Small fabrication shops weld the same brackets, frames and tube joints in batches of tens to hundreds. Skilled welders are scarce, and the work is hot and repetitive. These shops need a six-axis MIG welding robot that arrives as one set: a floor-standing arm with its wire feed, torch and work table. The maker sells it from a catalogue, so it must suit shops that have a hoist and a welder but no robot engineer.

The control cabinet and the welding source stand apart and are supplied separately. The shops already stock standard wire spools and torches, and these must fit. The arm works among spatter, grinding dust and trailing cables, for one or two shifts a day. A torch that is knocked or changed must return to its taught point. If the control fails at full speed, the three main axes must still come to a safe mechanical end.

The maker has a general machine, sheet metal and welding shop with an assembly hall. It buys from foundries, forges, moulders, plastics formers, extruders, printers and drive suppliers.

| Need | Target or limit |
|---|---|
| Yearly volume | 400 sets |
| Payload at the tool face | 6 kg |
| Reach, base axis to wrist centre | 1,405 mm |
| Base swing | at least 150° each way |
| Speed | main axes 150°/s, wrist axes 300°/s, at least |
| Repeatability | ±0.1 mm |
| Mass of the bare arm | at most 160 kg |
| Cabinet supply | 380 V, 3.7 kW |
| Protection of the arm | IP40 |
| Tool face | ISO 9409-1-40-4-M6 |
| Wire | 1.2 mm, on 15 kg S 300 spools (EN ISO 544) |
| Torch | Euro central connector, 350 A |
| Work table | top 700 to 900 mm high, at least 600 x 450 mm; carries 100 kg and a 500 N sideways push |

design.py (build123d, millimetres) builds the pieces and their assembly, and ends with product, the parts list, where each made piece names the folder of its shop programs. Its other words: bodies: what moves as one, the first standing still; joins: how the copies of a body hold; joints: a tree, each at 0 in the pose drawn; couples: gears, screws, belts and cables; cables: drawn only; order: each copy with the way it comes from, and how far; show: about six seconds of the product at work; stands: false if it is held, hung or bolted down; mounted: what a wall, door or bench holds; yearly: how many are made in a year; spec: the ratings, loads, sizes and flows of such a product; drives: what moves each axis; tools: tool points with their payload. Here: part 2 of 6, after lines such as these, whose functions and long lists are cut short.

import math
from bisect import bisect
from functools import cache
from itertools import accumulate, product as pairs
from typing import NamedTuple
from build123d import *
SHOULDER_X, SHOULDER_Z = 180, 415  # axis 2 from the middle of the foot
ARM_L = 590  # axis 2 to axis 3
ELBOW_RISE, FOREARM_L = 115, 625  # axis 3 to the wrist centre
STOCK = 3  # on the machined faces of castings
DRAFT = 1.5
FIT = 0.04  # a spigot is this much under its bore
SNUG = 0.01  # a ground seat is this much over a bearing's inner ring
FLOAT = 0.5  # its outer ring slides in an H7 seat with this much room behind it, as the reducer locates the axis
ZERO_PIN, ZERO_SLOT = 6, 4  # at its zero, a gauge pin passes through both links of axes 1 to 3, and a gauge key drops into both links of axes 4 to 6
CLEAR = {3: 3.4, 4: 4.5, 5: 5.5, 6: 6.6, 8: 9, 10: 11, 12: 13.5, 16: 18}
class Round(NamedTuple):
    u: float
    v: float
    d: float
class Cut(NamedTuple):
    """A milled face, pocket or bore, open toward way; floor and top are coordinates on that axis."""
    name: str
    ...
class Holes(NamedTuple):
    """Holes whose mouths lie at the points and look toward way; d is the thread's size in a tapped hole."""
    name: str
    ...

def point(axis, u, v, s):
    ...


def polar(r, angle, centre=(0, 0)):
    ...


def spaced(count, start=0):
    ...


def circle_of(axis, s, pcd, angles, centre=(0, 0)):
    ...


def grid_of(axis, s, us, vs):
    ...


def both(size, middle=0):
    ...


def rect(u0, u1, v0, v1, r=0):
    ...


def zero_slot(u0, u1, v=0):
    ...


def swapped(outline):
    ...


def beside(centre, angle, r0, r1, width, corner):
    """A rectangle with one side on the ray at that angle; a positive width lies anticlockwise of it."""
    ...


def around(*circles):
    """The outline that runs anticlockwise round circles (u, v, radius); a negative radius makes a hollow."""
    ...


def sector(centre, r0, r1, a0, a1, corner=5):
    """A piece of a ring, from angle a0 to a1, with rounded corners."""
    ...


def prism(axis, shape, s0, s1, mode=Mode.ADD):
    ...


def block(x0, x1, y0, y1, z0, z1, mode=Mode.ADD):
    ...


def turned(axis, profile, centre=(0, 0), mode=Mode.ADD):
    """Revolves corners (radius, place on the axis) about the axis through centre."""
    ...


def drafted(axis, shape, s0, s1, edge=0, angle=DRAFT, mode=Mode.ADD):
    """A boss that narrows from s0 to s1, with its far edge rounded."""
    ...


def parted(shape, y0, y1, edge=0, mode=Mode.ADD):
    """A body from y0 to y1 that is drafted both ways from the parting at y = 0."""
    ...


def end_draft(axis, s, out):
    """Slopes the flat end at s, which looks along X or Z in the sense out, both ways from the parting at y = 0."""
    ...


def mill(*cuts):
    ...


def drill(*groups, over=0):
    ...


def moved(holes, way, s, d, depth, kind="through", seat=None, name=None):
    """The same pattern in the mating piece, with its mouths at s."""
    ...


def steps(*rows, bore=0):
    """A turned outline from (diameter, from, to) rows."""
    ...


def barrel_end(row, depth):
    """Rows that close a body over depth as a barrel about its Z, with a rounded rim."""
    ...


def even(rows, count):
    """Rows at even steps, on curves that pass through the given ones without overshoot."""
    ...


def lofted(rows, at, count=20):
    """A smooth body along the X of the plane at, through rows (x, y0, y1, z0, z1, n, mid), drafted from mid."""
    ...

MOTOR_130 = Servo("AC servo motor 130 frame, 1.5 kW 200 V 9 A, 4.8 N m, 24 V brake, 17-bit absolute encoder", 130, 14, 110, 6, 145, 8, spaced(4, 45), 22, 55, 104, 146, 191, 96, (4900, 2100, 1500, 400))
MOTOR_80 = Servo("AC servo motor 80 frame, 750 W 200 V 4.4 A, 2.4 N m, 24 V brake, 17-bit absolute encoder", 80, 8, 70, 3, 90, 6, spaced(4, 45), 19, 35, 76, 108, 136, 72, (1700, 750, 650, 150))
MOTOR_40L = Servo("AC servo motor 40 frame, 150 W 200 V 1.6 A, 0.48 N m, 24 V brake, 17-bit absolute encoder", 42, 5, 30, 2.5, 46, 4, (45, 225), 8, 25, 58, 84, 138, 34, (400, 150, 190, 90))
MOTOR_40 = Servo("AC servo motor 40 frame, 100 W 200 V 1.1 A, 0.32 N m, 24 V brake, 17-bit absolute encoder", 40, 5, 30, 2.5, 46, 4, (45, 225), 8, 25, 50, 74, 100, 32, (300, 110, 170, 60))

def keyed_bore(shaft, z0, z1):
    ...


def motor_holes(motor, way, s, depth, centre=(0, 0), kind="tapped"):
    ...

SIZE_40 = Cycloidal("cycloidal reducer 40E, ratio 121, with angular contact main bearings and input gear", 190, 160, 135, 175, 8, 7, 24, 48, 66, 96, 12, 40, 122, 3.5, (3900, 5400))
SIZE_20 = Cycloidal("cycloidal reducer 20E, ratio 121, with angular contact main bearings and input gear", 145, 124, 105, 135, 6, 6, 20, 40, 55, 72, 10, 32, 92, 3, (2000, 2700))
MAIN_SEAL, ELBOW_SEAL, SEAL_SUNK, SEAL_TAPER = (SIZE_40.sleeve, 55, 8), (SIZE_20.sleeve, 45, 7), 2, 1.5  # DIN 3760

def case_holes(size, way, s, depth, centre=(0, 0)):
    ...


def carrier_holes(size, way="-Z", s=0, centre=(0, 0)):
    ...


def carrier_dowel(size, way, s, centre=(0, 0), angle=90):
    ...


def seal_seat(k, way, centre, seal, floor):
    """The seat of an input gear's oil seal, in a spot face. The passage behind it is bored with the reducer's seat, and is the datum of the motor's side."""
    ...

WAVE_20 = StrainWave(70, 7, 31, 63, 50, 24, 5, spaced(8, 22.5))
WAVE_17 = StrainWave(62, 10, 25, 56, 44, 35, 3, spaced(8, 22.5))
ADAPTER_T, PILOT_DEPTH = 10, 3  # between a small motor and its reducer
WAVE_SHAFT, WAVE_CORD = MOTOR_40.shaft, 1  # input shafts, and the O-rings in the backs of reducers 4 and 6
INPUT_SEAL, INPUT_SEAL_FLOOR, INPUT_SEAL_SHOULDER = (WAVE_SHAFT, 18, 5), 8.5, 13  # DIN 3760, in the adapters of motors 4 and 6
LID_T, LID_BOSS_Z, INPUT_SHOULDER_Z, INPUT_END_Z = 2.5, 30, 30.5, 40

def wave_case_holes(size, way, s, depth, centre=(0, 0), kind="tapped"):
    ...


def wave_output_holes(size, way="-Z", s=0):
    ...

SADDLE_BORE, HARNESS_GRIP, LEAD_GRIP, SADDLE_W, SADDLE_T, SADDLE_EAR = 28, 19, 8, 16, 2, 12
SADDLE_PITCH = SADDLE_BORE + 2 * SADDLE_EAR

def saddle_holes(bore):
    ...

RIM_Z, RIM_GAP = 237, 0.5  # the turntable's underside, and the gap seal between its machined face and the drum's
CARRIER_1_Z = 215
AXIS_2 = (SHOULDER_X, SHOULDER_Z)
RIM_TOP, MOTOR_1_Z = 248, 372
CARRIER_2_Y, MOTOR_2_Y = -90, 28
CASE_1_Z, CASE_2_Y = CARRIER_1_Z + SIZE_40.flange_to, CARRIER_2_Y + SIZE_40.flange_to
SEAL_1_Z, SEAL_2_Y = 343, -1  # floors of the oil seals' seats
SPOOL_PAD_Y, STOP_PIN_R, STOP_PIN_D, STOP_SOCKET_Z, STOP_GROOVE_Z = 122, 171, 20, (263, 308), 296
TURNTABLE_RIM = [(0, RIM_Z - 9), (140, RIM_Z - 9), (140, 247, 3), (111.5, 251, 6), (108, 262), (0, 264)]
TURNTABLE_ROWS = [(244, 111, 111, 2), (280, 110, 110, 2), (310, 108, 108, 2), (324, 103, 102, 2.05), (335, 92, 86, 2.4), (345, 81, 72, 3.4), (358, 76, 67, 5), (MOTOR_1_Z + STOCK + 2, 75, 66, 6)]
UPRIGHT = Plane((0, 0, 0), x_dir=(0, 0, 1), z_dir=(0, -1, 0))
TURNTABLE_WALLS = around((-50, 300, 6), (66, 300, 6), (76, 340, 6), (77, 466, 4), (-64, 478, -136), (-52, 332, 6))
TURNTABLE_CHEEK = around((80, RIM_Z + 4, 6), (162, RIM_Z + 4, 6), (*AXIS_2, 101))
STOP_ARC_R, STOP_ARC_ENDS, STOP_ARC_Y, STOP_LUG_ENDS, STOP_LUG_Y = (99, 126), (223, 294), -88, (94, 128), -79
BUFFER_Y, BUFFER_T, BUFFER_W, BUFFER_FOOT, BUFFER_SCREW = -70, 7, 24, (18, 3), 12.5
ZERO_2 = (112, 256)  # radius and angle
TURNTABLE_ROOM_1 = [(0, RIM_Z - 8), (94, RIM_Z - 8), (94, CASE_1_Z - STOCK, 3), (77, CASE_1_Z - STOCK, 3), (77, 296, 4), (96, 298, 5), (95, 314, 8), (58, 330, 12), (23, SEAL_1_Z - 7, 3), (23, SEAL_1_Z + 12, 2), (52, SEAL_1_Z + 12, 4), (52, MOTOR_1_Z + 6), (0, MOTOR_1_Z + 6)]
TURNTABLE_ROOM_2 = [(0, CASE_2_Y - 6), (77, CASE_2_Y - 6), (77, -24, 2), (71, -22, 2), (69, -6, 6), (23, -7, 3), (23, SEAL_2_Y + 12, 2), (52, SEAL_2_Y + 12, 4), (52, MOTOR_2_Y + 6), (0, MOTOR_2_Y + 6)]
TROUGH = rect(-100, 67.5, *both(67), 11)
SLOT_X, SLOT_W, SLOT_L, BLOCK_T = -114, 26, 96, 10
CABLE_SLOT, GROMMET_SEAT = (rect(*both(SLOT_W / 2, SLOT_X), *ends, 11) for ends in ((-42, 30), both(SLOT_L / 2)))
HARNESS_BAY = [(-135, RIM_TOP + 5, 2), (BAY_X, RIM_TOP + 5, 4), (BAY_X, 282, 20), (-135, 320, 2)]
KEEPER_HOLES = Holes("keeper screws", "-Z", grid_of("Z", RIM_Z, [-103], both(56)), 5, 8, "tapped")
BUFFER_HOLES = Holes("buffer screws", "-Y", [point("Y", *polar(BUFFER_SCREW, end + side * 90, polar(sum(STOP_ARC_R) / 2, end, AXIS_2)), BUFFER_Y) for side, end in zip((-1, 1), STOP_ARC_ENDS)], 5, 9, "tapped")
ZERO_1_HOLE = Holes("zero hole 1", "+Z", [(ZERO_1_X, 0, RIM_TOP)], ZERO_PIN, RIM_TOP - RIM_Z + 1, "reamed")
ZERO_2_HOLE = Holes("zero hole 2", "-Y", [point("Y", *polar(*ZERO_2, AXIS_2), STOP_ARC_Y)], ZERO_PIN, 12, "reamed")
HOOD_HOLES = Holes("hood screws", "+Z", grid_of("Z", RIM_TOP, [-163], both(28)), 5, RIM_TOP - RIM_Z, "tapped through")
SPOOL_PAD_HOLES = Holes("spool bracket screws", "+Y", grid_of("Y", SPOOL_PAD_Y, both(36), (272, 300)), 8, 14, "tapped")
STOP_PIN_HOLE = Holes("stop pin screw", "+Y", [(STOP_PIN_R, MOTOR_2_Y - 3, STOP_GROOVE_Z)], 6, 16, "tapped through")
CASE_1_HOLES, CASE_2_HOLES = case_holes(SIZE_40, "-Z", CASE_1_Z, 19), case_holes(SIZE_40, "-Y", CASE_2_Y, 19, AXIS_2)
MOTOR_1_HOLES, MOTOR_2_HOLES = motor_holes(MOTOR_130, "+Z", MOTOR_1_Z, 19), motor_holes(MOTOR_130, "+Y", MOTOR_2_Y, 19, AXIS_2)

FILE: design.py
TURNTABLE_PLUGS = [Holes("grease inlet 1", "-X", [(-108, 0, 308)], 10, 17, "tapped through"), Holes("grease inlet 2", "+Z", [(SHOULDER_X, -14, 516)], 10, 33, "tapped through")]
TURNTABLE_CUTS = [
    Cut("rim", "-Z", rect(-182, 190, *both(142)), RIM_Z, RIM_Z - 8, free=True),
    Cut("flange room 1", "-Z", Round(0, 0, SIZE_40.flange + 4), CASE_1_Z, RIM_Z, cored=150),
    Cut("reducer seat 1", "-Z", Round(0, 0, SIZE_40.body), CARRIER_1_Z + SIZE_40.rear + 2, CASE_1_Z, fit=True, lead=CASE_1_Z, cored=150, taper=SIZE_40.taper),
    Cut("grommet seat", "-Z", GROMMET_SEAT, RIM_Z + BLOCK_T, RIM_Z),
    Cut("cable slot", "-Z", CABLE_SLOT, 264, RIM_Z + BLOCK_T),
    Cut("room for the pin to bend", "-Z", rect(STOP_PIN_R - 18, STOP_PIN_R + 40, -26, 40, 11), STOP_SOCKET_Z[0], RIM_Z),
    Cut("stop pin socket", "-Z", Round(STOP_PIN_R, 0, STOP_PIN_D), *STOP_SOCKET_Z[::-1], fit=True, lead=STOP_SOCKET_Z[0]),
    Cut("motor face 1", "+Z", TROUGH, MOTOR_1_Z, MOTOR_1_Z + STOCK + 1, cored=100),
    Cut("motor seat 1", "+Z", Round(0, 0, MOTOR_130.pilot), MOTOR_1_Z - 8, MOTOR_1_Z, fit=True, lead=MOTOR_1_Z, cored=100),
    *seal_seat(1, "+Z", (0, 0), MAIN_SEAL, SEAL_1_Z),
    Cut("hood pad", "+Z", rect(-192, -132, *both(62), 11), RIM_TOP, RIM_TOP + 5),
    Cut("stop arc", "-Y", sector(AXIS_2, STOP_ARC_R[0] - 3, STOP_ARC_R[1] + 3, STOP_ARC_ENDS[0] - 10, STOP_ARC_ENDS[1] + 10, 11), STOP_ARC_Y, STOP_ARC_Y - STOCK),
    Cut("boss under the lug's path", "-Y", rect(46, 76, 336, 414, 11), STOP_LUG_Y + 2, STOP_LUG_Y),
    *(Cut("buffer seat", "-Y", beside(AXIS_2, end, STOP_ARC_R[0] - 6, STOP_ARC_R[1] + 6, side * (BUFFER_FOOT[0] + 6), 5.5), BUFFER_Y, STOP_ARC_Y - STOCK) for side, end in zip((-1, 1), STOP_ARC_ENDS)),
    Cut("reducer face 2", "-Y", Round(*AXIS_2, SIZE_40.flange + 5), CASE_2_Y, CASE_2_Y - STOCK - 1, cored=150),
    Cut("reducer seat 2", "-Y", Round(*AXIS_2, SIZE_40.body), CARRIER_2_Y + SIZE_40.rear + 2, CASE_2_Y, fit=True, lead=CASE_2_Y, cored=140, taper=SIZE_40.taper),
    Cut("motor face 2", "+Y", Round(*AXIS_2, 186), MOTOR_2_Y, MOTOR_2_Y + STOCK + 1, cored=100),
    Cut("motor seat 2", "+Y", Round(*AXIS_2, MOTOR_130.pilot), MOTOR_2_Y - 8, MOTOR_2_Y, fit=True, lead=MOTOR_2_Y, cored=100),
    *seal_seat(2, "+Y", AXIS_2, MAIN_SEAL, SEAL_2_Y),
    Cut("spool pad", "+Y", rect(*both(62), 252, 324, 11), SPOOL_PAD_Y, SPOOL_PAD_Y + STOCK + 1),
]
TURNTABLE_HOLES = [CASE_1_HOLES, STOP_PIN_HOLE, MOTOR_1_HOLES, HOOD_HOLES, CASE_2_HOLES, MOTOR_2_HOLES, SPOOL_PAD_HOLES, KEEPER_HOLES, BUFFER_HOLES, ZERO_1_HOLE, ZERO_2_HOLE, *TURNTABLE_PLUGS]


@cache
def turntable_body():
    with BuildPart() as body:
        turned("Z", TURNTABLE_RIM)
        add(lofted([(z, -long, long, -wide, wide, n, 0) for z, long, wide, n in TURNTABLE_ROWS], UPRIGHT, 24))
        parted(TURNTABLE_WALLS, -76, 76, edge=2.5)
        parted(TURNTABLE_CHEEK, CASE_2_Y + 2, MOTOR_2_Y - 3, edge=4)
        drafted("Y", Round(*AXIS_2, SIZE_40.flange + 2), CASE_2_Y + 3, CASE_2_Y - STOCK, angle=5)
        drafted("Y", Round(*AXIS_2, 180), MOTOR_2_Y - 4, MOTOR_2_Y + STOCK, angle=8)
        parted(sector(AXIS_2, *STOP_ARC_R, STOP_ARC_ENDS[0] - 11, STOP_ARC_ENDS[1] + 11), STOP_ARC_Y - 2, 10, edge=2)
        parted(rect(-176, -100, RIM_Z - 4, RIM_TOP + 4, 4), -50, 50, edge=2)
        parted([(100, RIM_Z - 4, 5), (166, RIM_Z - 4, 5), (STOP_PIN_R + 23, STOP_SOCKET_Z[0] - 4, 5), (STOP_PIN_R + 23, 286, 5), (100, 286, 5)], -24, 24, edge=3)
        drafted("Y", rect(*both(52), 256, 316, 10), 0, SPOOL_PAD_Y + STOCK, edge=2)
        drafted("Y", rect(14, 72, RIM_Z - 8, 261, 6), 0, -134, edge=2)
        drafted("Y", rect(-84, -40, RIM_Z - 8, 259, 6), 0, -122, edge=2)
        drafted("Y", rect(54, 68, 346, 404, 7), -70, -78.5, edge=1.5, angle=8)
        parted(rect(73, 98, 380, 459, 2), CASE_2_Y + 7, MOTOR_2_Y - 8)
        end_draft("Z", RIM_Z - 5.5, -1)
        for y in both(60):
            drafted("Y", HARNESS_BAY, 0, y, angle=-DRAFT, mode=Mode.SUBTRACT)
    return body.part


@cache
def turntable_rooms():
    with BuildPart() as rooms:
        turned("Z", TURNTABLE_ROOM_1)
        prism("Z", rect(-100, 68.5, *both(68), 9), MOTOR_1_Z + STOCK, 480)
        turned("Y", TURNTABLE_ROOM_2, AXIS_2)
    return rooms.part


def make_turntable():
    with BuildPart() as turntable:
        add(turntable_body())
        add(turntable_rooms(), mode=Mode.SUBTRACT)
        mill(*TURNTABLE_CUTS)
        drill(*TURNTABLE_HOLES, over=1)
    return turntable.part


# ---------------------------------------------------------------- Lower arm: ductile iron; axis 2 at the origin, axis 3 at z = ARM_L
AXIS_3 = (0, ARM_L)
CARRIER_3_Y, ARM_PARTING_Y = -96, -110
ARM_FLOOR_2, ARM_FLOOR_3, SADDLE_PAD_Y = -126, -128, -158
SADDLE_Z = (198, 404)
BRACKET_Z = (46, 533)
ARM_WALL = 5.5
# place, front flank, rear flank, inner face, outer face, fullness
ARM_ROWS = [(0, 88, 88, -91, -171, 6), (60, 82, 84, -91, -169, 6), (130, 67, 76, -91, -162, 5.5), (210, 56, 71, -84, -155, 5), (310, 51, 68, -83, -153, 5), (420, 53, 65, -84, -151, 5), (500, 60, 64, -95, -147, 5), (ARM_L, 66, 66, -97, -142, 5)]
SHOULDER_POCKET = around((0, 0, 69), (0, 94, 43))
ELBOW_POCKET = around((0, 486, 38), (0, 528, 41))
BRACKET_PITCH = 28
CARRIER_2_HOLES = moved(carrier_holes(SIZE_40, "+Y"), "+Y", CARRIER_2_Y, CLEAR[12], CARRIER_2_Y - ARM_FLOOR_2)
CARRIER_3_HOLES = moved(carrier_holes(SIZE_20, "+Y", centre=AXIS_3), "+Y", CARRIER_3_Y, CLEAR[10], CARRIER_3_Y - ARM_FLOOR_3)
SADDLE_PAD_HOLES = Holes("saddle screws", "-Y", grid_of("Y", SADDLE_PAD_Y, both(SADDLE_PITCH / 2), SADDLE_Z), 5, 15, "tapped through")
ARM_BRACKET_HOLES = [Holes("bracket screws", "-Y", grid_of("Y", y, both(BRACKET_PITCH / 2), [z]), 5, 12, "tapped") for y, z in zip((ARM_FLOOR_2, ARM_FLOOR_3), BRACKET_Z)]
ARM_PLUGS = [Holes("grease outlet 2", "-Y", [(0, ARM_FLOOR_2, -40)], 10, CARRIER_2_Y - ARM_FLOOR_2, "tapped through"), Holes("grease outlet 3", "-Y", [(0, ARM_FLOOR_3, ARM_L - 35)], 10, CARRIER_3_Y - ARM_FLOOR_3, "tapped through")]
POINTER_X, POINTER_Z = polar(*ZERO_2)[0], -119
ZERO_3, EAR_R, EAR_T = (82, 16), 9, 12  # radius and angle of the ear beside the elbow boss
ARM_ZERO_HOLES = [Holes("zero hole 2", "+Y", [point("Y", *polar(*ZERO_2), ARM_PARTING_Y + 10)], ZERO_PIN, 21, "reamed"),
                  Holes("zero hole 3", "+Y", [point("Y", *polar(*ZERO_3, AXIS_3), ARM_PARTING_Y + EAR_T / 2)], ZERO_PIN, EAR_T + 1, "reamed")]
# Axis 3 stop: a bush in the elbow housing meets either end of a rubber buffer 2 degrees past the range. The buffer is a cap on one broad lug
STOP_3_R, LUG_3_PAD_Y, LUG_3_Y = 107, -87, -65
LUG_3_PAD, LUG_3 = (sector(AXIS_3, *both(half, STOP_3_R), *both(angle, -90)) for half, angle in ((20, 26), (13, 9)))
LUG_3_HOLES = Holes("buffer screws", "+Y", grid_of("Y", LUG_3_Y, both(7), [ARM_L - STOP_3_R]), 5, 9, "tapped")
GRIP_PADS = rect(*both(89.2), -14, 30, 3)  # flats for the vise
ARM_CUTS = [
    Cut("shoulder face", "+Y", Round(0, 0, 156), CARRIER_2_Y + STOCK, CARRIER_2_Y + 2 * STOCK + 1),
    Cut("carrier seat 2", "+Y", Round(0, 0, SIZE_40.hub), CARRIER_2_Y, CARRIER_2_Y + STOCK, fit=True, lead=CARRIER_2_Y + STOCK),
    Cut("elbow face", "+Y", Round(*AXIS_3, 124), CARRIER_3_Y + STOCK, CARRIER_3_Y + 2 * STOCK + 1),
    Cut("carrier seat 3", "+Y", Round(*AXIS_3, SIZE_20.hub), CARRIER_3_Y, CARRIER_3_Y + STOCK, fit=True, lead=CARRIER_3_Y + STOCK),
    *(Cut("grease channel", "+Y", rect(*both(6), plug.at[0][2] - 6, z + 6, 6), y - 3, y) for plug, y, z in zip(ARM_PLUGS, (CARRIER_2_Y, CARRIER_3_Y), (0, ARM_L))),
    Cut("shoulder floor", "-Y", around((0, 0, 61), (26, 62, 14), (-26, 62, 14)), ARM_FLOOR_2, ARM_FLOOR_2 - STOCK - 1),
    Cut("elbow ring", "-Y", Round(*AXIS_3, 112), ARM_FLOOR_3 - 6, -150),
    Cut("elbow floor", "-Y", Round(*AXIS_3, 96), ARM_FLOOR_3, ARM_FLOOR_3 - 6, island=Round(*AXIS_3, 44)),
    Cut("bracket seat", "-Y", rect(*both(36), 506, 552, 8), ARM_FLOOR_3, -150),
    *(Cut("saddle pad", "-Y", rect(*both(54), *both(24, z), 12), SADDLE_PAD_Y, SADDLE_PAD_Y - STOCK - 1) for z in SADDLE_Z),
    Cut("buffer seat", "+Y", rect(*both(26), *both(22, ARM_L - STOP_3_R), 11), LUG_3_Y, LUG_3_Y + STOCK),
    Cut("zero pointer", "+Y", rect(*both(24, POINTER_X), POINTER_Z - 24, POINTER_Z, 11), ARM_PARTING_Y - 12, ARM_PARTING_Y + 13),
    Cut("stop lug", "+Y", sector((0, 0), *both(17, sum(STOP_ARC_R) / 2), STOP_LUG_ENDS[0] - 10, STOP_LUG_ENDS[1] + 10, 11), STOP_LUG_Y, STOP_LUG_Y + STOCK),
    *(Cut("stop face", "+Y", beside((0, 0), end, *both(20, sum(STOP_ARC_R) / 2), side * 16, 5.5), STOP_ARC_Y - 1, STOP_LUG_Y) for side, end in zip((-1, 1), STOP_LUG_ENDS)),
]
ARM_HOLES = [CARRIER_2_HOLES, CARRIER_3_HOLES, carrier_dowel(SIZE_40, "+Y", CARRIER_2_Y), carrier_dowel(SIZE_20, "+Y", CARRIER_3_Y, AXIS_3), SADDLE_PAD_HOLES, LUG_3_HOLES, *ARM_BRACKET_HOLES, *ARM_PLUGS, *ARM_ZERO_HOLES]


def arm_rows(wall=0):
    return [(z, wall - front, rear - wall, wall - inner, -outer - wall, n, -ARM_PARTING_Y) for z, front, rear, inner, outer, n in ARM_ROWS]


def lug_3():
    with BuildPart(mode=Mode.PRIVATE) as lug:
        drafted("Y", LUG_3_PAD, ARM_PARTING_Y, LUG_3_PAD_Y, edge=2)
        drafted("Y", LUG_3, LUG_3_PAD_Y, LUG_3_Y + 2, edge=1)
        fillet(lug.faces().filter_by(Axis.Y).sort_by(Axis.Y)[1].inner_wires()[0].edges(), 3)
    return lug.part


@cache
def arm_body():
    first, *middle, last = arm_rows()
    rows = [*barrel_end((-first[2], *first[1:]), first[2]), *middle, *barrel_end((ARM_L + last[2], *last[1:]), -last[2])[::-1]]
    with BuildPart() as body:
        add(lofted(rows, UPRIGHT, 56))
        drafted("Y", Round(0, 0, 154), ARM_PARTING_Y + 4, CARRIER_2_Y + 2 * STOCK, angle=6)
        drafted("Y", Round(*AXIS_3, 120), ARM_PARTING_Y + 4, CARRIER_3_Y + 2 * STOCK, angle=6)
        drafted("Y", sector((0, 0), 101, 124, STOP_LUG_ENDS[0] - 3, STOP_LUG_ENDS[1] + 3), ARM_PARTING_Y + 4, STOP_LUG_Y + 2, edge=2)  # axis 2 stop lug
        add(lug_3())
        for y in (-99, -140):
            drafted("Y", GRIP_PADS, ARM_PARTING_Y, y, edge=2, angle=1.1)
        for z in SADDLE_Z:
            drafted("Y", rect(*both(43), *both(17, z), 17), -138, SADDLE_PAD_Y - STOCK, angle=6)
        for y in both(10, ARM_PARTING_Y):
            drafted("Y", rect(*both(10, POINTER_X), POINTER_Z - STOCK, -70, 4), ARM_PARTING_Y, y, edge=2, angle=4)
        for y in both(EAR_T / 2, ARM_PARTING_Y):
            drafted("Y", around((*polar(50, ZERO_3[1], AXIS_3), EAR_R + 4), (*polar(*ZERO_3, AXIS_3), EAR_R)), ARM_PARTING_Y, y, edge=2, angle=4)
    return body.part


@cache
def arm_rooms():
    inside = [row for row in even(arm_rows(ARM_WALL), 60) if 68 < row[0] < 522]
    with BuildPart() as rooms:
        add(lofted(inside, UPRIGHT))
        drafted("Y", SHOULDER_POCKET, -180, ARM_FLOOR_2 - STOCK, edge=4, angle=2)
        drafted("Y", ELBOW_POCKET, -175, ARM_FLOOR_3 - 7, edge=4, angle=2)
    return rooms.part


def make_lower_arm():
    with BuildPart() as arm:
        add(arm_body())
        add(arm_rooms(), mode=Mode.SUBTRACT)
        mill(*ARM_CUTS)
        drill(*ARM_HOLES)
    return arm.part


# ---------------------------------------------------------------- Elbow housing: aluminium, parted at y = 0; axis 3 at the origin
AXIS_4 = (0, ELBOW_RISE)
CASE_3_Y, MOTOR_3_Y, SEAL_3_Y = CARRIER_3_Y + SIZE_20.flange_to, -14, -29
MOTOR_4_X, ELBOW_BACK_X, NOSE_X, BEARING_4_X = 47, 76, 233, 213
ELBOW_SIDE, ELBOW_WEB_Y, ELBOW_RIB_Y, ELBOW_TOP = 54, -46, -12, 173
BEARING_4, SEAL_4 = (55, 72, 9), (54, 72, 8)  # 6811, DIN 3760
WAVE_4_X = MOTOR_4_X + ADAPTER_T + WAVE_20.length  # the reducer's output face
CASE_4_X = WAVE_4_X - WAVE_20.front
STOP_3, BUSH_D, BUSH_SOCKET = polar(STOP_3_R, 25), 24, 24
ELBOW_OUTLINE = around((0, 0, 86), (146, 124, 30), (166, 161, 10), (72, 165, 6), (-64, 208, -130))
ELBOW_BLOCK = around((77, 66, 6), (119, 80, 20), (146, 124, 29.5), (166, 161, 9.5), (77, 164.5, 6))
# The rib carries the forearm's sideways loads from the block to the hub, and runs up into the block's corner in a wide fillet
ELBOW_RIB = around((30, -20, 20), (52, -30, 20), (132, 84, 11), (98, 82, 6), (74, 78, -10), (30, 58, 8))
GUSSET_AT, GUSSET_R, GUSSET_FILLET = (90, 78), 25, 24
ELBOW_GUSSET = [(0, ELBOW_RIB_Y - 4), (GUSSET_R + GUSSET_FILLET + 2, ELBOW_RIB_Y - 4), (GUSSET_R + GUSSET_FILLET + 2, ELBOW_RIB_Y - 1), (GUSSET_R, ELBOW_RIB_Y - 1, GUSSET_FILLET), (GUSSET_R - 2, 24, 6), (0, 44)]
ELBOW_CONE = [(0, ELBOW_WEB_Y - 2), (80, ELBOW_WEB_Y - 2), (75, -32, 12), (59, MOTOR_3_Y + STOCK), (0, MOTOR_3_Y + STOCK)]
ELBOW_NOSE = [(0, 112), (51, 112), (51, 160), (50, NOSE_X + STOCK), (0, NOSE_X + STOCK)]
ELBOW_ROOM_3 = [(0, CASE_3_Y - 6), (59, CASE_3_Y - 6), (59, -42, 2), (53, -40, 2), (51, -34, 3), (18, -34, 1), (18, SEAL_3_Y + 11, 1), (32, SEAL_3_Y + 11, 2), (32, MOTOR_3_Y + 6), (0, MOTOR_3_Y + 6)]
ELBOW_ROOM_4 = [(0, ELBOW_BACK_X - 8), (25, ELBOW_BACK_X - 8), (25, 96, 4), (44, 102, 6), (43, 200, 6), (32, 206, 4), (32, NOSE_X + 6), (0, NOSE_X + 6)]
ELBOW_WINDOW = rect(106, 154, *both(24, ELBOW_RISE), 10)
ELBOW_COVER = rect(92, 168, *both(36, ELBOW_RISE + 8), 8)
CASE_3_HOLES, MOTOR_3_HOLES = case_holes(SIZE_20, "-Y", CASE_3_Y, 17), motor_holes(MOTOR_80, "+Y", MOTOR_3_Y, 14)
CUP_HOLES = Holes("motor cup screws", "-X", grid_of("X", ELBOW_BACK_X, both(33), both(33, ELBOW_RISE)), 5, 13, "tapped")
CASE_4_HOLES = wave_case_holes(WAVE_20, "-X", CASE_4_X, 12, AXIS_4)
FEEDER_PAD_HOLES = Holes("feeder plate screws", "+Z", grid_of("Z", ELBOW_TOP, (98, 154), both(34)), 8, 16, "tapped")
ELBOW_COVER_HOLES = Holes("cover screws", "+Y", grid_of("Y", ELBOW_SIDE + 2, (99, 161), both(29, ELBOW_RISE + 8)), 4, 8, "tapped")
ELBOW_BRACKET_X = 76
ELBOW_BRACKET_HOLES = Holes("bracket screws", "+Y", grid_of("Y", ELBOW_RIB_Y - 2, [ELBOW_BRACKET_X], both(BRACKET_PITCH / 2)), 5, 12, "tapped")
STOP_3_HOLE = Holes("stop bush screw", "-Y", [point("Y", *STOP_3, CASE_3_Y + BUSH_SOCKET)], 8, 16, "tapped")
SIDE_PAD_HOLES = Holes("accessory pad", "-Y", grid_of("Y", CASE_3_Y - 2, both(16, 130), [160]), 6, 10, "tapped")
ELBOW_PLUG = Holes("grease inlet 3", "+Y", [(-51, MOTOR_3_Y, 0)], 6, 24, "tapped through")  # behind the motor, where a grease gun passes it
ZERO_3_HOLE = Holes("zero hole 3", "-Y", [point("Y", *polar(*ZERO_3), -ELBOW_SIDE)], ZERO_PIN, 10, "reamed")
ELBOW_CUTS = [
    Cut("reducer face 3", "-Y", Round(0, 0, 156), CASE_3_Y, CASE_3_Y - STOCK - 1, cored=114),
    Cut("reducer seat 3", "-Y", Round(0, 0, SIZE_20.body), CARRIER_3_Y + SIZE_20.rear + 1, CASE_3_Y, fit=True, lead=CASE_3_Y, cored=100, taper=SIZE_20.taper),
    Cut("stop pad", "-Y", Round(*STOP_3, 40), CASE_3_Y, CASE_3_Y - STOCK - 1),
    Cut("stop bush socket", "-Y", Round(*STOP_3, BUSH_D), CASE_3_Y + BUSH_SOCKET, CASE_3_Y, fit=True, lead=CASE_3_Y),
    Cut("accessory pad", "-Y", rect(*both(36, 130), 146, 174, 12), CASE_3_Y - 2, CASE_3_Y - STOCK - 3),
    Cut("motor face 3", "+Y", Round(0, 0, 126), MOTOR_3_Y, MOTOR_3_Y + STOCK + 1, cored=60),
    Cut("motor seat 3", "+Y", Round(0, 0, MOTOR_80.pilot), MOTOR_3_Y - 5, MOTOR_3_Y, fit=True, lead=MOTOR_3_Y, cored=36),
    *seal_seat(3, "+Y", (0, 0), ELBOW_SEAL, SEAL_3_Y),
    Cut("bracket seat", "+Y", rect(20, 132, -62, 37, 11), ELBOW_RIB_Y - 2, ELBOW_RIB_Y + 4),
    Cut("cover face", "+Y", rect(82, 178, *both(46, ELBOW_RISE + 8), 11), ELBOW_SIDE + 2, ELBOW_SIDE + STOCK + 3),
    Cut("feeder pad", "+Z", rect(76, 176, *both(56), 11), ELBOW_TOP, ELBOW_TOP + 6),
    Cut("cup face", "-X", rect(*both(45), 70, 188, 16), ELBOW_BACK_X, ELBOW_BACK_X - 7),
    Cut("reducer seat 4", "-X", Round(*AXIS_4, WAVE_20.d), CASE_4_X, ELBOW_BACK_X, fit=True, lead=ELBOW_BACK_X, cored=46),
    Cut("shaft passage", "-X", Round(*AXIS_4, BEARING_4[0] + 1), 104, CASE_4_X, fit=True, cored=46),
    Cut("nose", "+X", Round(*AXIS_4, 108), NOSE_X, NOSE_X + STOCK + 4, cored=60),
    Cut("nose collar", "+X", Round(*AXIS_4, 128), NOSE_X - 12, NOSE_X, island=Round(*AXIS_4, 97)),
    Cut("bearing seat 4", "+X", Round(*AXIS_4, BEARING_4[1]), BEARING_4_X - FLOAT, NOSE_X, fit=True, lead=NOSE_X, cored=60),
    Cut("bearing shoulder 4", "+X", Round(*AXIS_4, 68), 200, BEARING_4_X - FLOAT, cored=60),
    Cut("zero slot 4", "+X", zero_slot(44, 56, ELBOW_RISE), NOSE_X - 5, NOSE_X),
]
ELBOW_HOLES = [CASE_3_HOLES, STOP_3_HOLE, ZERO_3_HOLE, SIDE_PAD_HOLES, MOTOR_3_HOLES, ELBOW_PLUG, ELBOW_BRACKET_HOLES, ELBOW_COVER_HOLES, FEEDER_PAD_HOLES]
ELBOW_BACK_HOLES = [CUP_HOLES, CASE_4_HOLES]


@cache
def elbow_body():
    with BuildPart() as body:
        drafted("Y", ELBOW_OUTLINE, 0, -ELBOW_SIDE, edge=4)
        prism("Y", rect(-100, 200, -100, 200), ELBOW_WEB_Y, 1, Mode.SUBTRACT)
        drafted("Y", ELBOW_BLOCK, 0, ELBOW_WEB_Y - 1)
        drafted("Y", ELBOW_BLOCK, 0, ELBOW_SIDE, edge=4)
        turned("Y", ELBOW_CONE)
        prism("X", rect(*both(45.5), 69, 188, 17), -45, 45, Mode.SUBTRACT)  # the way in for the motor cup
        drafted("Y", ELBOW_RIB, ELBOW_WEB_Y - 1, ELBOW_RIB_Y + 1, edge=3)
        add(turned("Y", ELBOW_GUSSET, GUSSET_AT, Mode.PRIVATE) & drafted("Y", ELBOW_RIB, ELBOW_WEB_Y - 1, 50, mode=Mode.PRIVATE))
        turned("X", ELBOW_NOSE, AXIS_4)
        parted(rect(84, 168, 160, ELBOW_TOP + STOCK + 1, 3), -46, 46, edge=2)
        drafted("Y", Round(0, 0, SIZE_20.flange + 5), 1 - ELBOW_SIDE, CASE_3_Y - STOCK, angle=8)
        drafted("Y", Round(*STOP_3, 35), 1 - ELBOW_SIDE, CASE_3_Y - STOCK, angle=8)
        drafted("Y", rect(*both(27, 130), *both(9, 160), 6), 5 - ELBOW_SIDE, CASE_3_Y - STOCK - 2, angle=5)
        drafted("Y", rect(89, 171, *both(39, ELBOW_RISE + 8), 10), 0, ELBOW_SIDE + STOCK + 2)
        end_draft("X", NOSE_X + STOCK, 1)
    return body.part


@cache
def elbow_rooms():
    with BuildPart() as rooms:
        turned("Y", ELBOW_ROOM_3)
        turned("X", ELBOW_ROOM_4, AXIS_4)
        prism("Y", ELBOW_WINDOW, 20, ELBOW_SIDE + 8)
    return rooms.part


def make_elbow_housing():
    with BuildPart() as housing:
        add(elbow_body())
        add(elbow_rooms(), mode=Mode.SUBTRACT)
        mill(*ELBOW_CUTS)
        drill(*ELBOW_HOLES, *ELBOW_BACK_HOLES)
    return housing.part


# Motor cup: centres on reducer 4, and comes off with motor 4 and its wave generator while the forearm stays. Drawn about axis 4.
CUP_OUTLINE = rect(*both(44), *both(44), 16)
CUP_SCREW_HOLES = Holes("cup screws", "-X", [(MOTOR_4_X, y, z - ELBOW_RISE) for _, y, z in CUP_HOLES.at], CLEAR[5], ELBOW_BACK_X - MOTOR_4_X, seat=(9.5, 9))
CUP_HEAD_ROOMS = wave_case_holes(WAVE_20, "+X", MOTOR_4_X + ADAPTER_T, 3.5, kind="spot")._replace(name="room for screw heads", d=6)
MOTOR_THREAD = 6.1  # blind, so that no grease gets past the motor's screws
CUP_MOTOR_HOLES = motor_holes(MOTOR_40L._replace(angles=[a + 90 for a in MOTOR_40L.angles]), "-X", MOTOR_4_X, MOTOR_THREAD)
CUP_CUTS = [
    Cut("reducer seat", "+X", Round(0, 0, WAVE_20.d), MOTOR_4_X + ADAPTER_T, ELBOW_BACK_X, fit=True, lead=ELBOW_BACK_X),
    Cut("shaft passage", "+X", Round(0, 0, INPUT_SEAL_SHOULDER), MOTOR_4_X - 0.5, MOTOR_4_X + ADAPTER_T, fit=True),
    Cut("motor seat", "-X", Round(0, 0, MOTOR_40L.pilot), MOTOR_4_X + PILOT_DEPTH, MOTOR_4_X, fit=True, lead=MOTOR_4_X),
    Cut("seal seat", "-X", Round(0, 0, INPUT_SEAL[1]), MOTOR_4_X + INPUT_SEAL_FLOOR, MOTOR_4_X + PILOT_DEPTH, fit=True, lead=MOTOR_4_X + PILOT_DEPTH),
]
CUP_EDGE = 3


def make_motor_cup():
    with BuildPart() as cup:
        prism("X", CUP_OUTLINE, MOTOR_4_X, ELBOW_BACK_X)
        fillet(cup.faces().sort_by(Axis.X)[0].edges(), CUP_EDGE)
        mill(*CUP_CUTS)
        drill(CUP_SCREW_HOLES, CUP_HEAD_ROOMS, CUP_MOTOR_HOLES)
    return cup.part


# ---------------------------------------------------------------- Forearm: the wrist centre is the origin
NECK_X, FORK_X = NOSE_X + 2 - FOREARM_L, -200
SHAFT_X, SHAFT_END, SHAFT_FLOOR, SHAFT_BORE = WAVE_4_X - FOREARM_L, NECK_X + 4, 8, 34

# Turned pieces are listed as outside and inside, each from the low end of the axis to the high end.
SHAFT_R, TRACK_R, SHAFT_PLAY, COLLAR_X = BEARING_4[0] / 2, SEAL_4[0] / 2, 0.1, BEARING_4_X - FOREARM_L
# Ground for bearing, seal and neck; the bearing passes clear over the seal's track, and is pressed home against the collar.
SHAFT_SEATS = [(SHAFT_R + SNUG / 2, COLLAR_X), (SHAFT_R + SNUG / 2, COLLAR_X + BEARING_4[2]), (TRACK_R, COLLAR_X + BEARING_4[2] + 1.5), (TRACK_R, SHAFT_END - 5), (TRACK_R - SHAFT_PLAY / 2, SHAFT_END - 4.5), (TRACK_R - SHAFT_PLAY / 2, SHAFT_END - 1)]
SHAFT_OUTSIDE = [(SHAFT_R - 0.5, SHAFT_X - 2), (SHAFT_R, SHAFT_X - 1.5), (SHAFT_R, SHAFT_X + 10), (22, SHAFT_X + 22), (22, COLLAR_X - 13), (SHAFT_R + 1.5, COLLAR_X - 4), (SHAFT_R + 1.5, COLLAR_X), *SHAFT_SEATS, (TRACK_R - 0.6, SHAFT_END)]
SHAFT_INSIDE = [(WAVE_20.hub / 2 + 0.5, SHAFT_X - 2), (WAVE_20.hub / 2, SHAFT_X - 1.5), (WAVE_20.hub / 2, SHAFT_X), (6, SHAFT_X), (6, SHAFT_X + SHAFT_FLOOR), (SHAFT_BORE / 2, SHAFT_X + SHAFT_FLOOR), (SHAFT_BORE / 2, SHAFT_END)]
SHAFT_WAVE_HOLES = moved(wave_output_holes(WAVE_20, "-X"), "-X", SHAFT_X, CLEAR[WAVE_20.out_screw], SHAFT_FLOOR)
SHAFT_NECK_HOLES = Holes("neck screws", "+X", circle_of("X", SHAFT_END, 42, spaced(8, 22.5)), 4, 11, "tapped")
DOWEL_4, DOWEL_4_L = 4, 10
SHAFT_DOWEL = Holes("clocking dowel", "+X", circle_of("X", SHAFT_END, 44, [90]), DOWEL_4, DOWEL_4_L / 2 + 0.5, "reamed")
SHAFT_SLOT_X, SHAFT_SLOT_W, SLOT_BEVEL_Y = (SHAFT_X + 94, SHAFT_X + 100), 18, 19
SHAFT_SLOT = Cut("cable slot", "+Y", around(*((x, 0, SHAFT_SLOT_W / 2) for x in SHAFT_SLOT_X)), 12, 23)
# Round the shaft the wrist harness is four loose leads without their sleeve. A strap holds them on the shaft ahead of the slot, and a split bush grips the sleeve in its mouth.
LEAD_D, WRIST_HARNESS, HARNESS_SQUEEZE, HARNESS_BUSH_L = {"power": 4.5, "encoder": 4}, 12, 0.5, 15
WRIST_HARNESS_GRIP, STRAPPED_R = WRIST_HARNESS - HARNESS_SQUEEZE, 26.4
STRAP_X, STRAP_W, STRAP_T = SHAFT_X + 78, 4.8, 1.4


def make_axis_4_shaft():
    with BuildPart() as shaft:
        turned("X", SHAFT_OUTSIDE + SHAFT_INSIDE[::-1])
        mill(SHAFT_SLOT)
        drafted("Y", SHAFT_SLOT.shape, SLOT_BEVEL_Y, SHAFT_SLOT.top, angle=-45, mode=Mode.SUBTRACT)
        drill(SHAFT_WAVE_HOLES, SHAFT_NECK_HOLES, SHAFT_DOWEL)
    return shaft.part


def make_harness_strap():
    with BuildPart() as strap:
        for grow, mode in ((STRAP_T, Mode.ADD), (0, Mode.SUBTRACT)):
            prism("X", around((0, 0, 22 + grow), (STRAPPED_R + 2, -2.3, 2.3 + grow), (STRAPPED_R + 2, 2.3, 2.3 + grow)), *both(STRAP_W / 2, STRAP_X), mode)
        block(*both(STRAP_W / 2 + 1.5, STRAP_X), -29, -22.5, *both(4.5))
    return strap.part


NECK_SEAT_X, NECK_FLANGE, NECK_SPIGOT, NECK_BORE = SHAFT_END + 12, 13, 60, 50
NECK_BODY = [(0, NECK_X - STOCK), (47.5, NECK_X - STOCK), (47, NECK_X + 18, 40), (38, -300, 400), (35, -244, 30), (43, -222, 10), (43, FORK_X + 3.5 + STOCK), (0, FORK_X + 3.5 + STOCK)]
NECK_ROOM = [(0, NECK_X - 6), (13, NECK_X - 6), (13, NECK_SEAT_X + 2), (36, NECK_SEAT_X + 2, 5), (29.5, -300, 200), (26.5, -244, 60), (26, FORK_X + 9), (0, FORK_X + 9)]
NECK_REAR = [(50, NECK_X), (TRACK_R + 0.5, NECK_X), (TRACK_R, NECK_X + 0.5), (TRACK_R, SHAFT_END), (10, SHAFT_END)]
NECK_FRONT = [(24, FORK_X + 3.5), (NECK_SPIGOT / 2 - 0.5, FORK_X + 3.5), ((NECK_SPIGOT - FIT) / 2, FORK_X + 3), ((NECK_SPIGOT - FIT) / 2, FORK_X), (46, FORK_X)]
NECK_SEAT = Holes("screw seat", "+X", [(NECK_SEAT_X + 3, 0, 0)], NECK_BORE, 3, "spot")
NECK_SHAFT_HOLES = moved(SHAFT_NECK_HOLES, "-X", SHAFT_END, CLEAR[4], NECK_SEAT_X - SHAFT_END)
NECK_ANGLES = spaced(6)
FORK_NECK_HOLES = Holes("fork screws", "-X", circle_of("X", FORK_X, 72, NECK_ANGLES), 5, 14, "tapped")
NECK_FORK_HOLES = moved(FORK_NECK_HOLES, "+X", FORK_X, CLEAR[5], NECK_FLANGE)
FORK_DOWEL = Holes("clocking dowel", "-X", circle_of("X", FORK_X, 72, [90]), DOWEL_4, DOWEL_4_L / 2 + 0.5, "reamed")
NECK_DOWELS = [SHAFT_DOWEL._replace(way="-X"), FORK_DOWEL._replace(way="+X")]
NECK_POCKET = Cut("screw pocket", "+Y", rect(FORK_X - NECK_FLANGE - 33, FORK_X - NECK_FLANGE, *both(8), 3.5), 31, 44)
NECK_ZERO = Cut("zero slot 4", "-X", zero_slot(42, 54), NECK_X + 5, NECK_X)


@cache
def neck_body():
    with BuildPart() as body:
        turned("X", NECK_BODY)
        end_draft("X", NECK_BODY[0][1], -1)
        end_draft("X", NECK_BODY[-1][1], 1)
    return body.part


@cache
def neck_room():
    with BuildPart() as room:
        turned("X", NECK_ROOM)
    return room.part


def make_neck():
    with BuildPart() as neck:
        add(neck_body())
        add(neck_room(), mode=Mode.SUBTRACT)
        turned("X", [*NECK_REAR, (10, NECK_X - 8), (50, NECK_X - 8)], mode=Mode.SUBTRACT)
        turned("X", [*NECK_FRONT, (46, FORK_X + 12), (24, FORK_X + 12)], mode=Mode.SUBTRACT)
        pocket = prism("Y", NECK_POCKET.shape, NECK_POCKET.floor, NECK_POCKET.top, Mode.PRIVATE)
        add([pocket.rotate(Axis.X, a) for a in NECK_ANGLES], mode=Mode.SUBTRACT)
        mill(NECK_ZERO)
        drill(NECK_SEAT, NECK_SHAFT_HOLES, NECK_FORK_HOLES, *NECK_DOWELS)
    return neck.part


FORK_SLOT, FORK_FLOOR, FORK_SIDE, FORK_TOP, CROTCH_X = 33, 46, 72, 50, -74
WRIST_SIDE = FORK_SLOT - 1
WAVE_5_Y = WRIST_SIDE - 1  # the reducer's output face
BELT_PITCH, BELT_TEETH, BELT_W, MOTOR_PULLEY, WRIST_PULLEY = 3, 115, 6, 36, 40  # HTD 3M
MOTOR_5_X = -(BELT_TEETH - (MOTOR_PULLEY + WRIST_PULLEY) / 2) * BELT_PITCH / 2
# place, half height, half width, fullness
FORK_ROWS = [(FORK_X - STOCK, 44.5, 44.5, 2), (-190, 45, 45, 2), (-178, 47, 50, 2.1), (-160, 52, 60, 2.6), (-135, 50, 64, 3.2), (-100, 48.5, 64, 3.6), (-60, 41, 58, 3.6)]
LINK_PLANE = Plane((0, 0, 0), x_dir=(1, 0, 0), z_dir=(0, -1, 0))
CHEEK_X = (-132, 2)  # centres of the cheeks' round ends
# Feed pads under the risers and on the crotch keep the way to the lower cheek open while the casting freezes, and are milled away
FEED_PAD, FEED_PAD_L, FORK_RISER_X, FORK_CORE_HALF = 8, 44, -68, 30.5
CAST_CROTCH_X = CROTCH_X + STOCK + FEED_PAD
CHEEK_CHILLS = [(-22, -52, z) for z in both(44.5)]  # the lower cheek freezes from these toward the crotch


def cheek(half):
    return rect(CHEEK_X[0] - half, CHEEK_X[1] + half, -half, half, half)


SIDE_COVER, BELT_ROOM = cheek(42), cheek(33)
SIDE_COVER_HOLES = [Holes("side cover screws", way, [point("Y", *polar(37.5, a, (x, 0)), s) for x, a in ((CHEEK_X[0], 100), (CHEEK_X[0], -100), (CHEEK_X[1], 0))], 4, 10, "tapped") for way, s in (("-Y", -FORK_SIDE), ("+Y", FORK_SIDE))]
TOP_COVER, TOP_WINDOW = rect(-157, -81, *both(33), 6), rect(-145, -93, *both(22), 8)
TOP_COVER_HOLES = Holes("top cover screws", "+Z", grid_of("Z", FORK_TOP, (-151, -119, -87), both(28)), 3, 7, "tapped")
MOTOR_PLATE_HOLES = Holes("motor plate screws", "+Y", grid_of("Y", FORK_FLOOR, (MOTOR_5_X - 30, MOTOR_5_X + 33), both(12)), 4, 10, "tapped")
FORK_CASE_HOLES = wave_case_holes(WAVE_17, "+Y", WAVE_5_Y + WAVE_17.front, WAVE_5_Y + WAVE_17.front - FORK_SLOT, kind="tapped through")
JOURNAL_PILOT, SEAL_5, SEAL_5_Y = 48, (WAVE_17.hub, 50, 4), FORK_SLOT + 2
LEAD_SADDLE_X = -62
LEAD_SADDLE_HOLES = Holes("saddle screws", "-Y", [(LEAD_SADDLE_X, -FORK_FLOOR, z) for _, z, _ in saddle_holes(LEAD_GRIP).at], 5, 8, "tapped")
JOURNAL_HOLES = Holes("journal screws", "-Y", circle_of("Y", -FORK_FLOOR, 56, spaced(4, 45)), 4, FORK_FLOOR - FORK_SLOT, "tapped through")
FORK_PLUG = Holes("accessory hole", "+Z", [(-178, -22, 47)], 6, 19, "tapped", (11, 9))
FORK_CUTS = [
    Cut("neck face", "-X", Round(0, 0, 98), FORK_X, FORK_X - STOCK - 4, cored=46),
    Cut("neck collar", "-X", Round(0, 0, 115), FORK_X + 14, FORK_X, island=Round(0, 0, 84)),
    Cut("neck seat", "-X", Round(0, 0, NECK_SPIGOT), FORK_X + 4, FORK_X, fit=True, lead=FORK_X, cored=46),
    Cut("top face", "+Z", rect(-170, -62, *both(46), 11), FORK_TOP, FORK_TOP + 6),
    *(cut for way, s in (("-Y", -1), ("+Y", 1)) for cut in (
        Cut("cover face", way, cheek(46), s * FORK_SIDE, s * (FORK_SIDE + STOCK), free=True),
        Cut("side pocket", way, BELT_ROOM, s * FORK_FLOOR, s * FORK_SIDE))),
    Cut("reducer seat 5", "+Y", Round(0, 0, WAVE_17.d), WAVE_5_Y + WAVE_17.front, FORK_FLOOR, fit=True, lead=FORK_FLOOR),
    Cut("output hole", "+Y", Round(0, 0, JOURNAL_PILOT), FORK_SLOT - 1, WAVE_5_Y + WAVE_17.front),
    Cut("seal seat 5", "+Y", Round(0, 0, SEAL_5[1]), SEAL_5_Y, WAVE_5_Y + WAVE_17.front, fit=True, lead=WAVE_5_Y + WAVE_17.front, cored=JOURNAL_PILOT - 2),
    Cut("zero slot 5", "+Z", swapped(zero_slot(FORK_SLOT - 6, FORK_SLOT + 8)), 42, 47),
    Cut("journal seat", "-Y", Round(0, 0, JOURNAL_PILOT), 1 - FORK_SLOT, -FORK_FLOOR, fit=True, lead=-FORK_FLOOR),
]
WRIST_SLOT = [Cut("wrist slot", way, rect(CROTCH_X, 64, *both(FORK_SLOT), 11), -s * 0.5, s * FORK_TOP) for way, s in (("+Z", 1), ("-Z", -1))]
FORK_HOLES, FORK_FLOOR_HOLES = [FORK_NECK_HOLES, FORK_DOWEL, FORK_PLUG, TOP_COVER_HOLES, *SIDE_COVER_HOLES], [MOTOR_PLATE_HOLES, FORK_CASE_HOLES, JOURNAL_HOLES, LEAD_SADDLE_HOLES]


@cache
def fork_body():
    with BuildPart() as body:
        add(lofted([(x, -high, high, -wide, wide, n, 0) for x, high, wide, n in FORK_ROWS], LINK_PLANE))
        end_draft("X", FORK_ROWS[0][0], -1)
        parted(cheek(46), -FORK_SIDE - STOCK, FORK_SIDE + STOCK)
        parted(rect(-160, -77, 30, FORK_TOP + STOCK + 1, 4), -36, 36, edge=2)
    return body.part


@cache
def fork_rooms():
    with BuildPart() as rooms:
        turned("X", steps((NECK_BORE, FORK_X - 8, -160)))
        prism("X", rect(*both(38), *both(37), 12), -170, CROTCH_X - 9)
        prism("Z", TOP_WINDOW, 30, FORK_TOP + 8)
        prism("Y", rect(*both(25, MOTOR_5_X), *both(24), 7), 30, FORK_FLOOR + 6)
        prism("Y", rect(-152, CROTCH_X - 10, *both(27), 10), -30, -FORK_FLOOR - 6)
        for side in (-1, 1):
            prism("Y", cheek(FORK_CORE_HALF), side * (FORK_FLOOR + STOCK), side * (FORK_SIDE + 6))
        for z in both(FORK_CORE_HALF):
            prism("Y", rect(*both(FEED_PAD_L / 2, FORK_RISER_X), *both(FEED_PAD, z), 6), FORK_FLOOR + STOCK, FORK_SIDE + 6, Mode.SUBTRACT)
        prism("Z", rect(CAST_CROTCH_X, 64, *both(FORK_SLOT - STOCK), 9), -60, 60)
    return rooms.part


def make_fork():
    with BuildPart() as fork:
        add(fork_body())
        add(fork_rooms(), mode=Mode.SUBTRACT)
        mill(*FORK_CUTS, *WRIST_SLOT)
        drill(*FORK_HOLES, *FORK_FLOOR_HOLES)
    return fork.part


def make_plate(axis, outline, t, *groups, windows=()):
    """A flat piece from 0 to t on the axis, with holes at the places of each (pattern, diameter)."""
    with BuildPart() as plate:
        prism(axis, outline, 0, t)
        for window in windows:
            prism(axis, window, 0, t, Mode.SUBTRACT)
        for holes, d in groups:
            drill(moved(holes, "+" + axis, t, d, t))
    return plate.part


GASKET_T, GASKET_GAP = 1.5, 1  # closed-cell foam, squeezed by a third
SIDE_COVER_T, TOP_COVER_T, MOTOR_PLATE_T = 3, 2, 5
BELT_SLACK, BELT_TAKE_UP = 5, 2


def make_side_cover():
    return make_plate("Y", SIDE_COVER, SIDE_COVER_T, (SIDE_COVER_HOLES[0], CLEAR[4]))


def make_side_gasket():
    return make_plate("Y", SIDE_COVER, GASKET_T, (SIDE_COVER_HOLES[0], CLEAR[4]), windows=[BELT_ROOM])


def make_top_cover():
    return make_plate("Z", TOP_COVER, TOP_COVER_T, (TOP_COVER_HOLES, CLEAR[3]))


GROMMET_AT, GROMMET_HOLE = (118, ELBOW_RISE), 20


def make_elbow_cover():
    return make_plate("Y", ELBOW_COVER, TOP_COVER_T, (ELBOW_COVER_HOLES, CLEAR[4]), windows=[Round(*GROMMET_AT, GROMMET_HOLE)])


def make_grommet():
    with BuildPart() as grommet:
        turned("Z", steps((GROMMET_HOLE + 3, -1.5, 0), (GROMMET_HOLE + 0.4, 0, TOP_COVER_T), (GROMMET_HOLE + 6, TOP_COVER_T, TOP_COVER_T + 6), bore=WRIST_HARNESS_GRIP))
    return grommet.part


MOTOR_5_HOLES = motor_holes(MOTOR_40, "-Y", 0, MOTOR_PLATE_T, (MOTOR_5_X, 0), "tapped through")


def make_motor_plate():
    """Its slots let the motor slide in to slip the belt over the rims, and out to tension it."""
    r = CLEAR[4] / 2
    slots = [rect(x - BELT_SLACK - r, x + BELT_TAKE_UP + r, *both(r, z), r) for x, _, z in MOTOR_PLATE_HOLES.at]
    return make_plate("Y", rect(*both(41, MOTOR_5_X), *both(22), 6), MOTOR_PLATE_T, (MOTOR_5_HOLES, MOTOR_5_HOLES.d), windows=[Round(MOTOR_5_X, 0, MOTOR_40.pilot + 0.2), *slots])


# Belt drive of axis 5. A pulley stands on z = 0; the wrist's lies against its shaft's shoulder, and both are flush with their shafts' ends.
PULLEY_Y, PULLEY_W, RIM_T = WAVE_5_Y + INPUT_SHOULDER_Z, INPUT_END_Z - INPUT_SHOULDER_Z, 1
PITCH_LINE, GROOVE_W, GROOVE_DEPTH, BELT_BACK = 0.38, 1.9, 1.3, 1.2


def pulley_r(teeth):
    return round(teeth * BELT_PITCH / math.tau - PITCH_LINE, 2)


def pulley_set_hole(teeth):
    root = pulley_r(teeth) - GROOVE_DEPTH
    return Holes("set screw", "+Y", [(0, root, PULLEY_W / 2)], 3, root - WAVE_SHAFT / 2 + 1, "tapped through")


def make_pulley(teeth):
    with BuildPart() as pulley:
        r, face = pulley_r(teeth), (RIM_T, PULLEY_W - RIM_T)
        turned("Z", steps((2 * r + 5, 0, face[0]), (2 * r, *face), (2 * r + 5, face[1], PULLEY_W)))
        groove = prism("Z", rect(r - GROOVE_DEPTH, r + 2, *both(GROOVE_W / 2), GROOVE_W / 2), *face, Mode.PRIVATE)
        with PolarLocations(0, teeth):
            add(groove, mode=Mode.SUBTRACT)
        keyed_bore(WAVE_SHAFT, 0, PULLEY_W)
        drill(pulley_set_hole(teeth), over=2)
    return pulley.part


def make_belt():
    """Round both pulleys, across y; its teeth are drawn on the free spans."""
    small, large = pulley_r(MOTOR_PULLEY), pulley_r(WRIST_PULLEY)
    lean = math.degrees(math.asin((large - small) / -MOTOR_5_X))
    with BuildPart() as belt:
        for grow, mode in ((BELT_BACK, Mode.ADD), (0, Mode.SUBTRACT)):
            with BuildSketch(Plane.XZ):
                with BuildLine():
                    a, b = (CenterArc(at, r + grow, start, size) for at, r, start, size in (((0, 0), large, -90 - lean, 180 + 2 * lean), ((MOTOR_5_X, 0), small, 90 + lean, 180 - 2 * lean)))
                    Line(a @ 1, b @ 0)
                    Line(b @ 1, a @ 0)
                make_face()
            extrude(amount=-BELT_W, mode=mode)
        spots = [polar(k * BELT_PITCH, 180 + side * lean, polar(large - 0.3, side * (90 + lean))) for side in (-1, 1) for k in range(4, 35)]
        add([prism("Y", Round(*at, 1.7), 0, BELT_W, Mode.PRIVATE) for at in spots])
    return belt.part


BEARING_5 = (35, 47, 7)  # 6807
JOURNAL_T, JOURNAL_BORE = 4, 30
JOURNAL_SEAT = [((BEARING_5[0] + SNUG) / 2, y) for y in (-WRIST_SIDE, BEARING_5[2] - WRIST_SIDE - 0.5)]  # ground
JOURNAL_OUTSIDE = [(32, -FORK_FLOOR - JOURNAL_T), (32.5, -FORK_FLOOR - JOURNAL_T + 0.5), (32.5, -FORK_FLOOR), ((JOURNAL_PILOT - FIT) / 2, -FORK_FLOOR), ((JOURNAL_PILOT - FIT) / 2, -FORK_SLOT - 1), (JOURNAL_PILOT / 2 - 0.5, -FORK_SLOT - 0.5),
                   (19.2, -FORK_SLOT - 0.5), (19.2, -WRIST_SIDE), *JOURNAL_SEAT, (BEARING_5[0] / 2 - 0.5, BEARING_5[2] - WRIST_SIDE)]
JOURNAL_INSIDE = [(JOURNAL_BORE / 2 + 0.5, JOURNAL_OUTSIDE[0][1]), (JOURNAL_BORE / 2, JOURNAL_OUTSIDE[0][1] + 0.5), (JOURNAL_BORE / 2, JOURNAL_OUTSIDE[-1][1] - 0.5), (JOURNAL_BORE / 2 + 0.5, JOURNAL_OUTSIDE[-1][1])]
JOURNAL_SCREW_HOLES = moved(JOURNAL_HOLES, "-Y", -FORK_FLOOR - JOURNAL_T, CLEAR[4], JOURNAL_T)


def make_journal():
    with BuildPart() as journal:
        turned("Y", JOURNAL_OUTSIDE + JOURNAL_INSIDE[::-1])
        drill(JOURNAL_SCREW_HOLES)
    return journal.part


# ---------------------------------------------------------------- Wrist housing: aluminium, parted at y = 0
MOTOR_6_X, WRIST_END, WRIST_TOP, WRIST_CAP_T = 67, 102, 46, 4
WAVE_6_X = MOTOR_6_X + ADAPTER_T + WAVE_17.length  # the reducer's output face
SEAL_6 = (44, 62, 5)
# place, half height, half width, fullness
WRIST_ROWS = [(-42, 27, 26, 4), (-38, 31, 29.5, 4.5), (-28, 32, 30.5, 5), (30, 33, 30.5, 4.5), (54, 35.5, 31.5, 2.8), (71, 37, 36.5, 2), (84, 36.5, 36.5, 2), (WRIST_END + STOCK, 34.5, 34.5, 2)]
WRIST_CHILLS = [(MOTOR_6_X - 4, 0, z) for z in both(36.5)]  # on the thick shoulder that takes the screws of reducer 6
WRIST_CAP = rect(-42, 16, *both(29), 5)
WRIST_CAP_HOLES = Holes("cap screws", "+Z", grid_of("Z", WRIST_TOP, (-36, 10), both(23)), 3, 8, "tapped")
WRIST_CASE_HOLES = wave_case_holes(WAVE_17, "+X", MOTOR_6_X, 11)
WRIST_WAVE_HOLES = moved(wave_output_holes(WAVE_17, "+Y"), "+Y", WAVE_5_Y, CLEAR[3], 10)
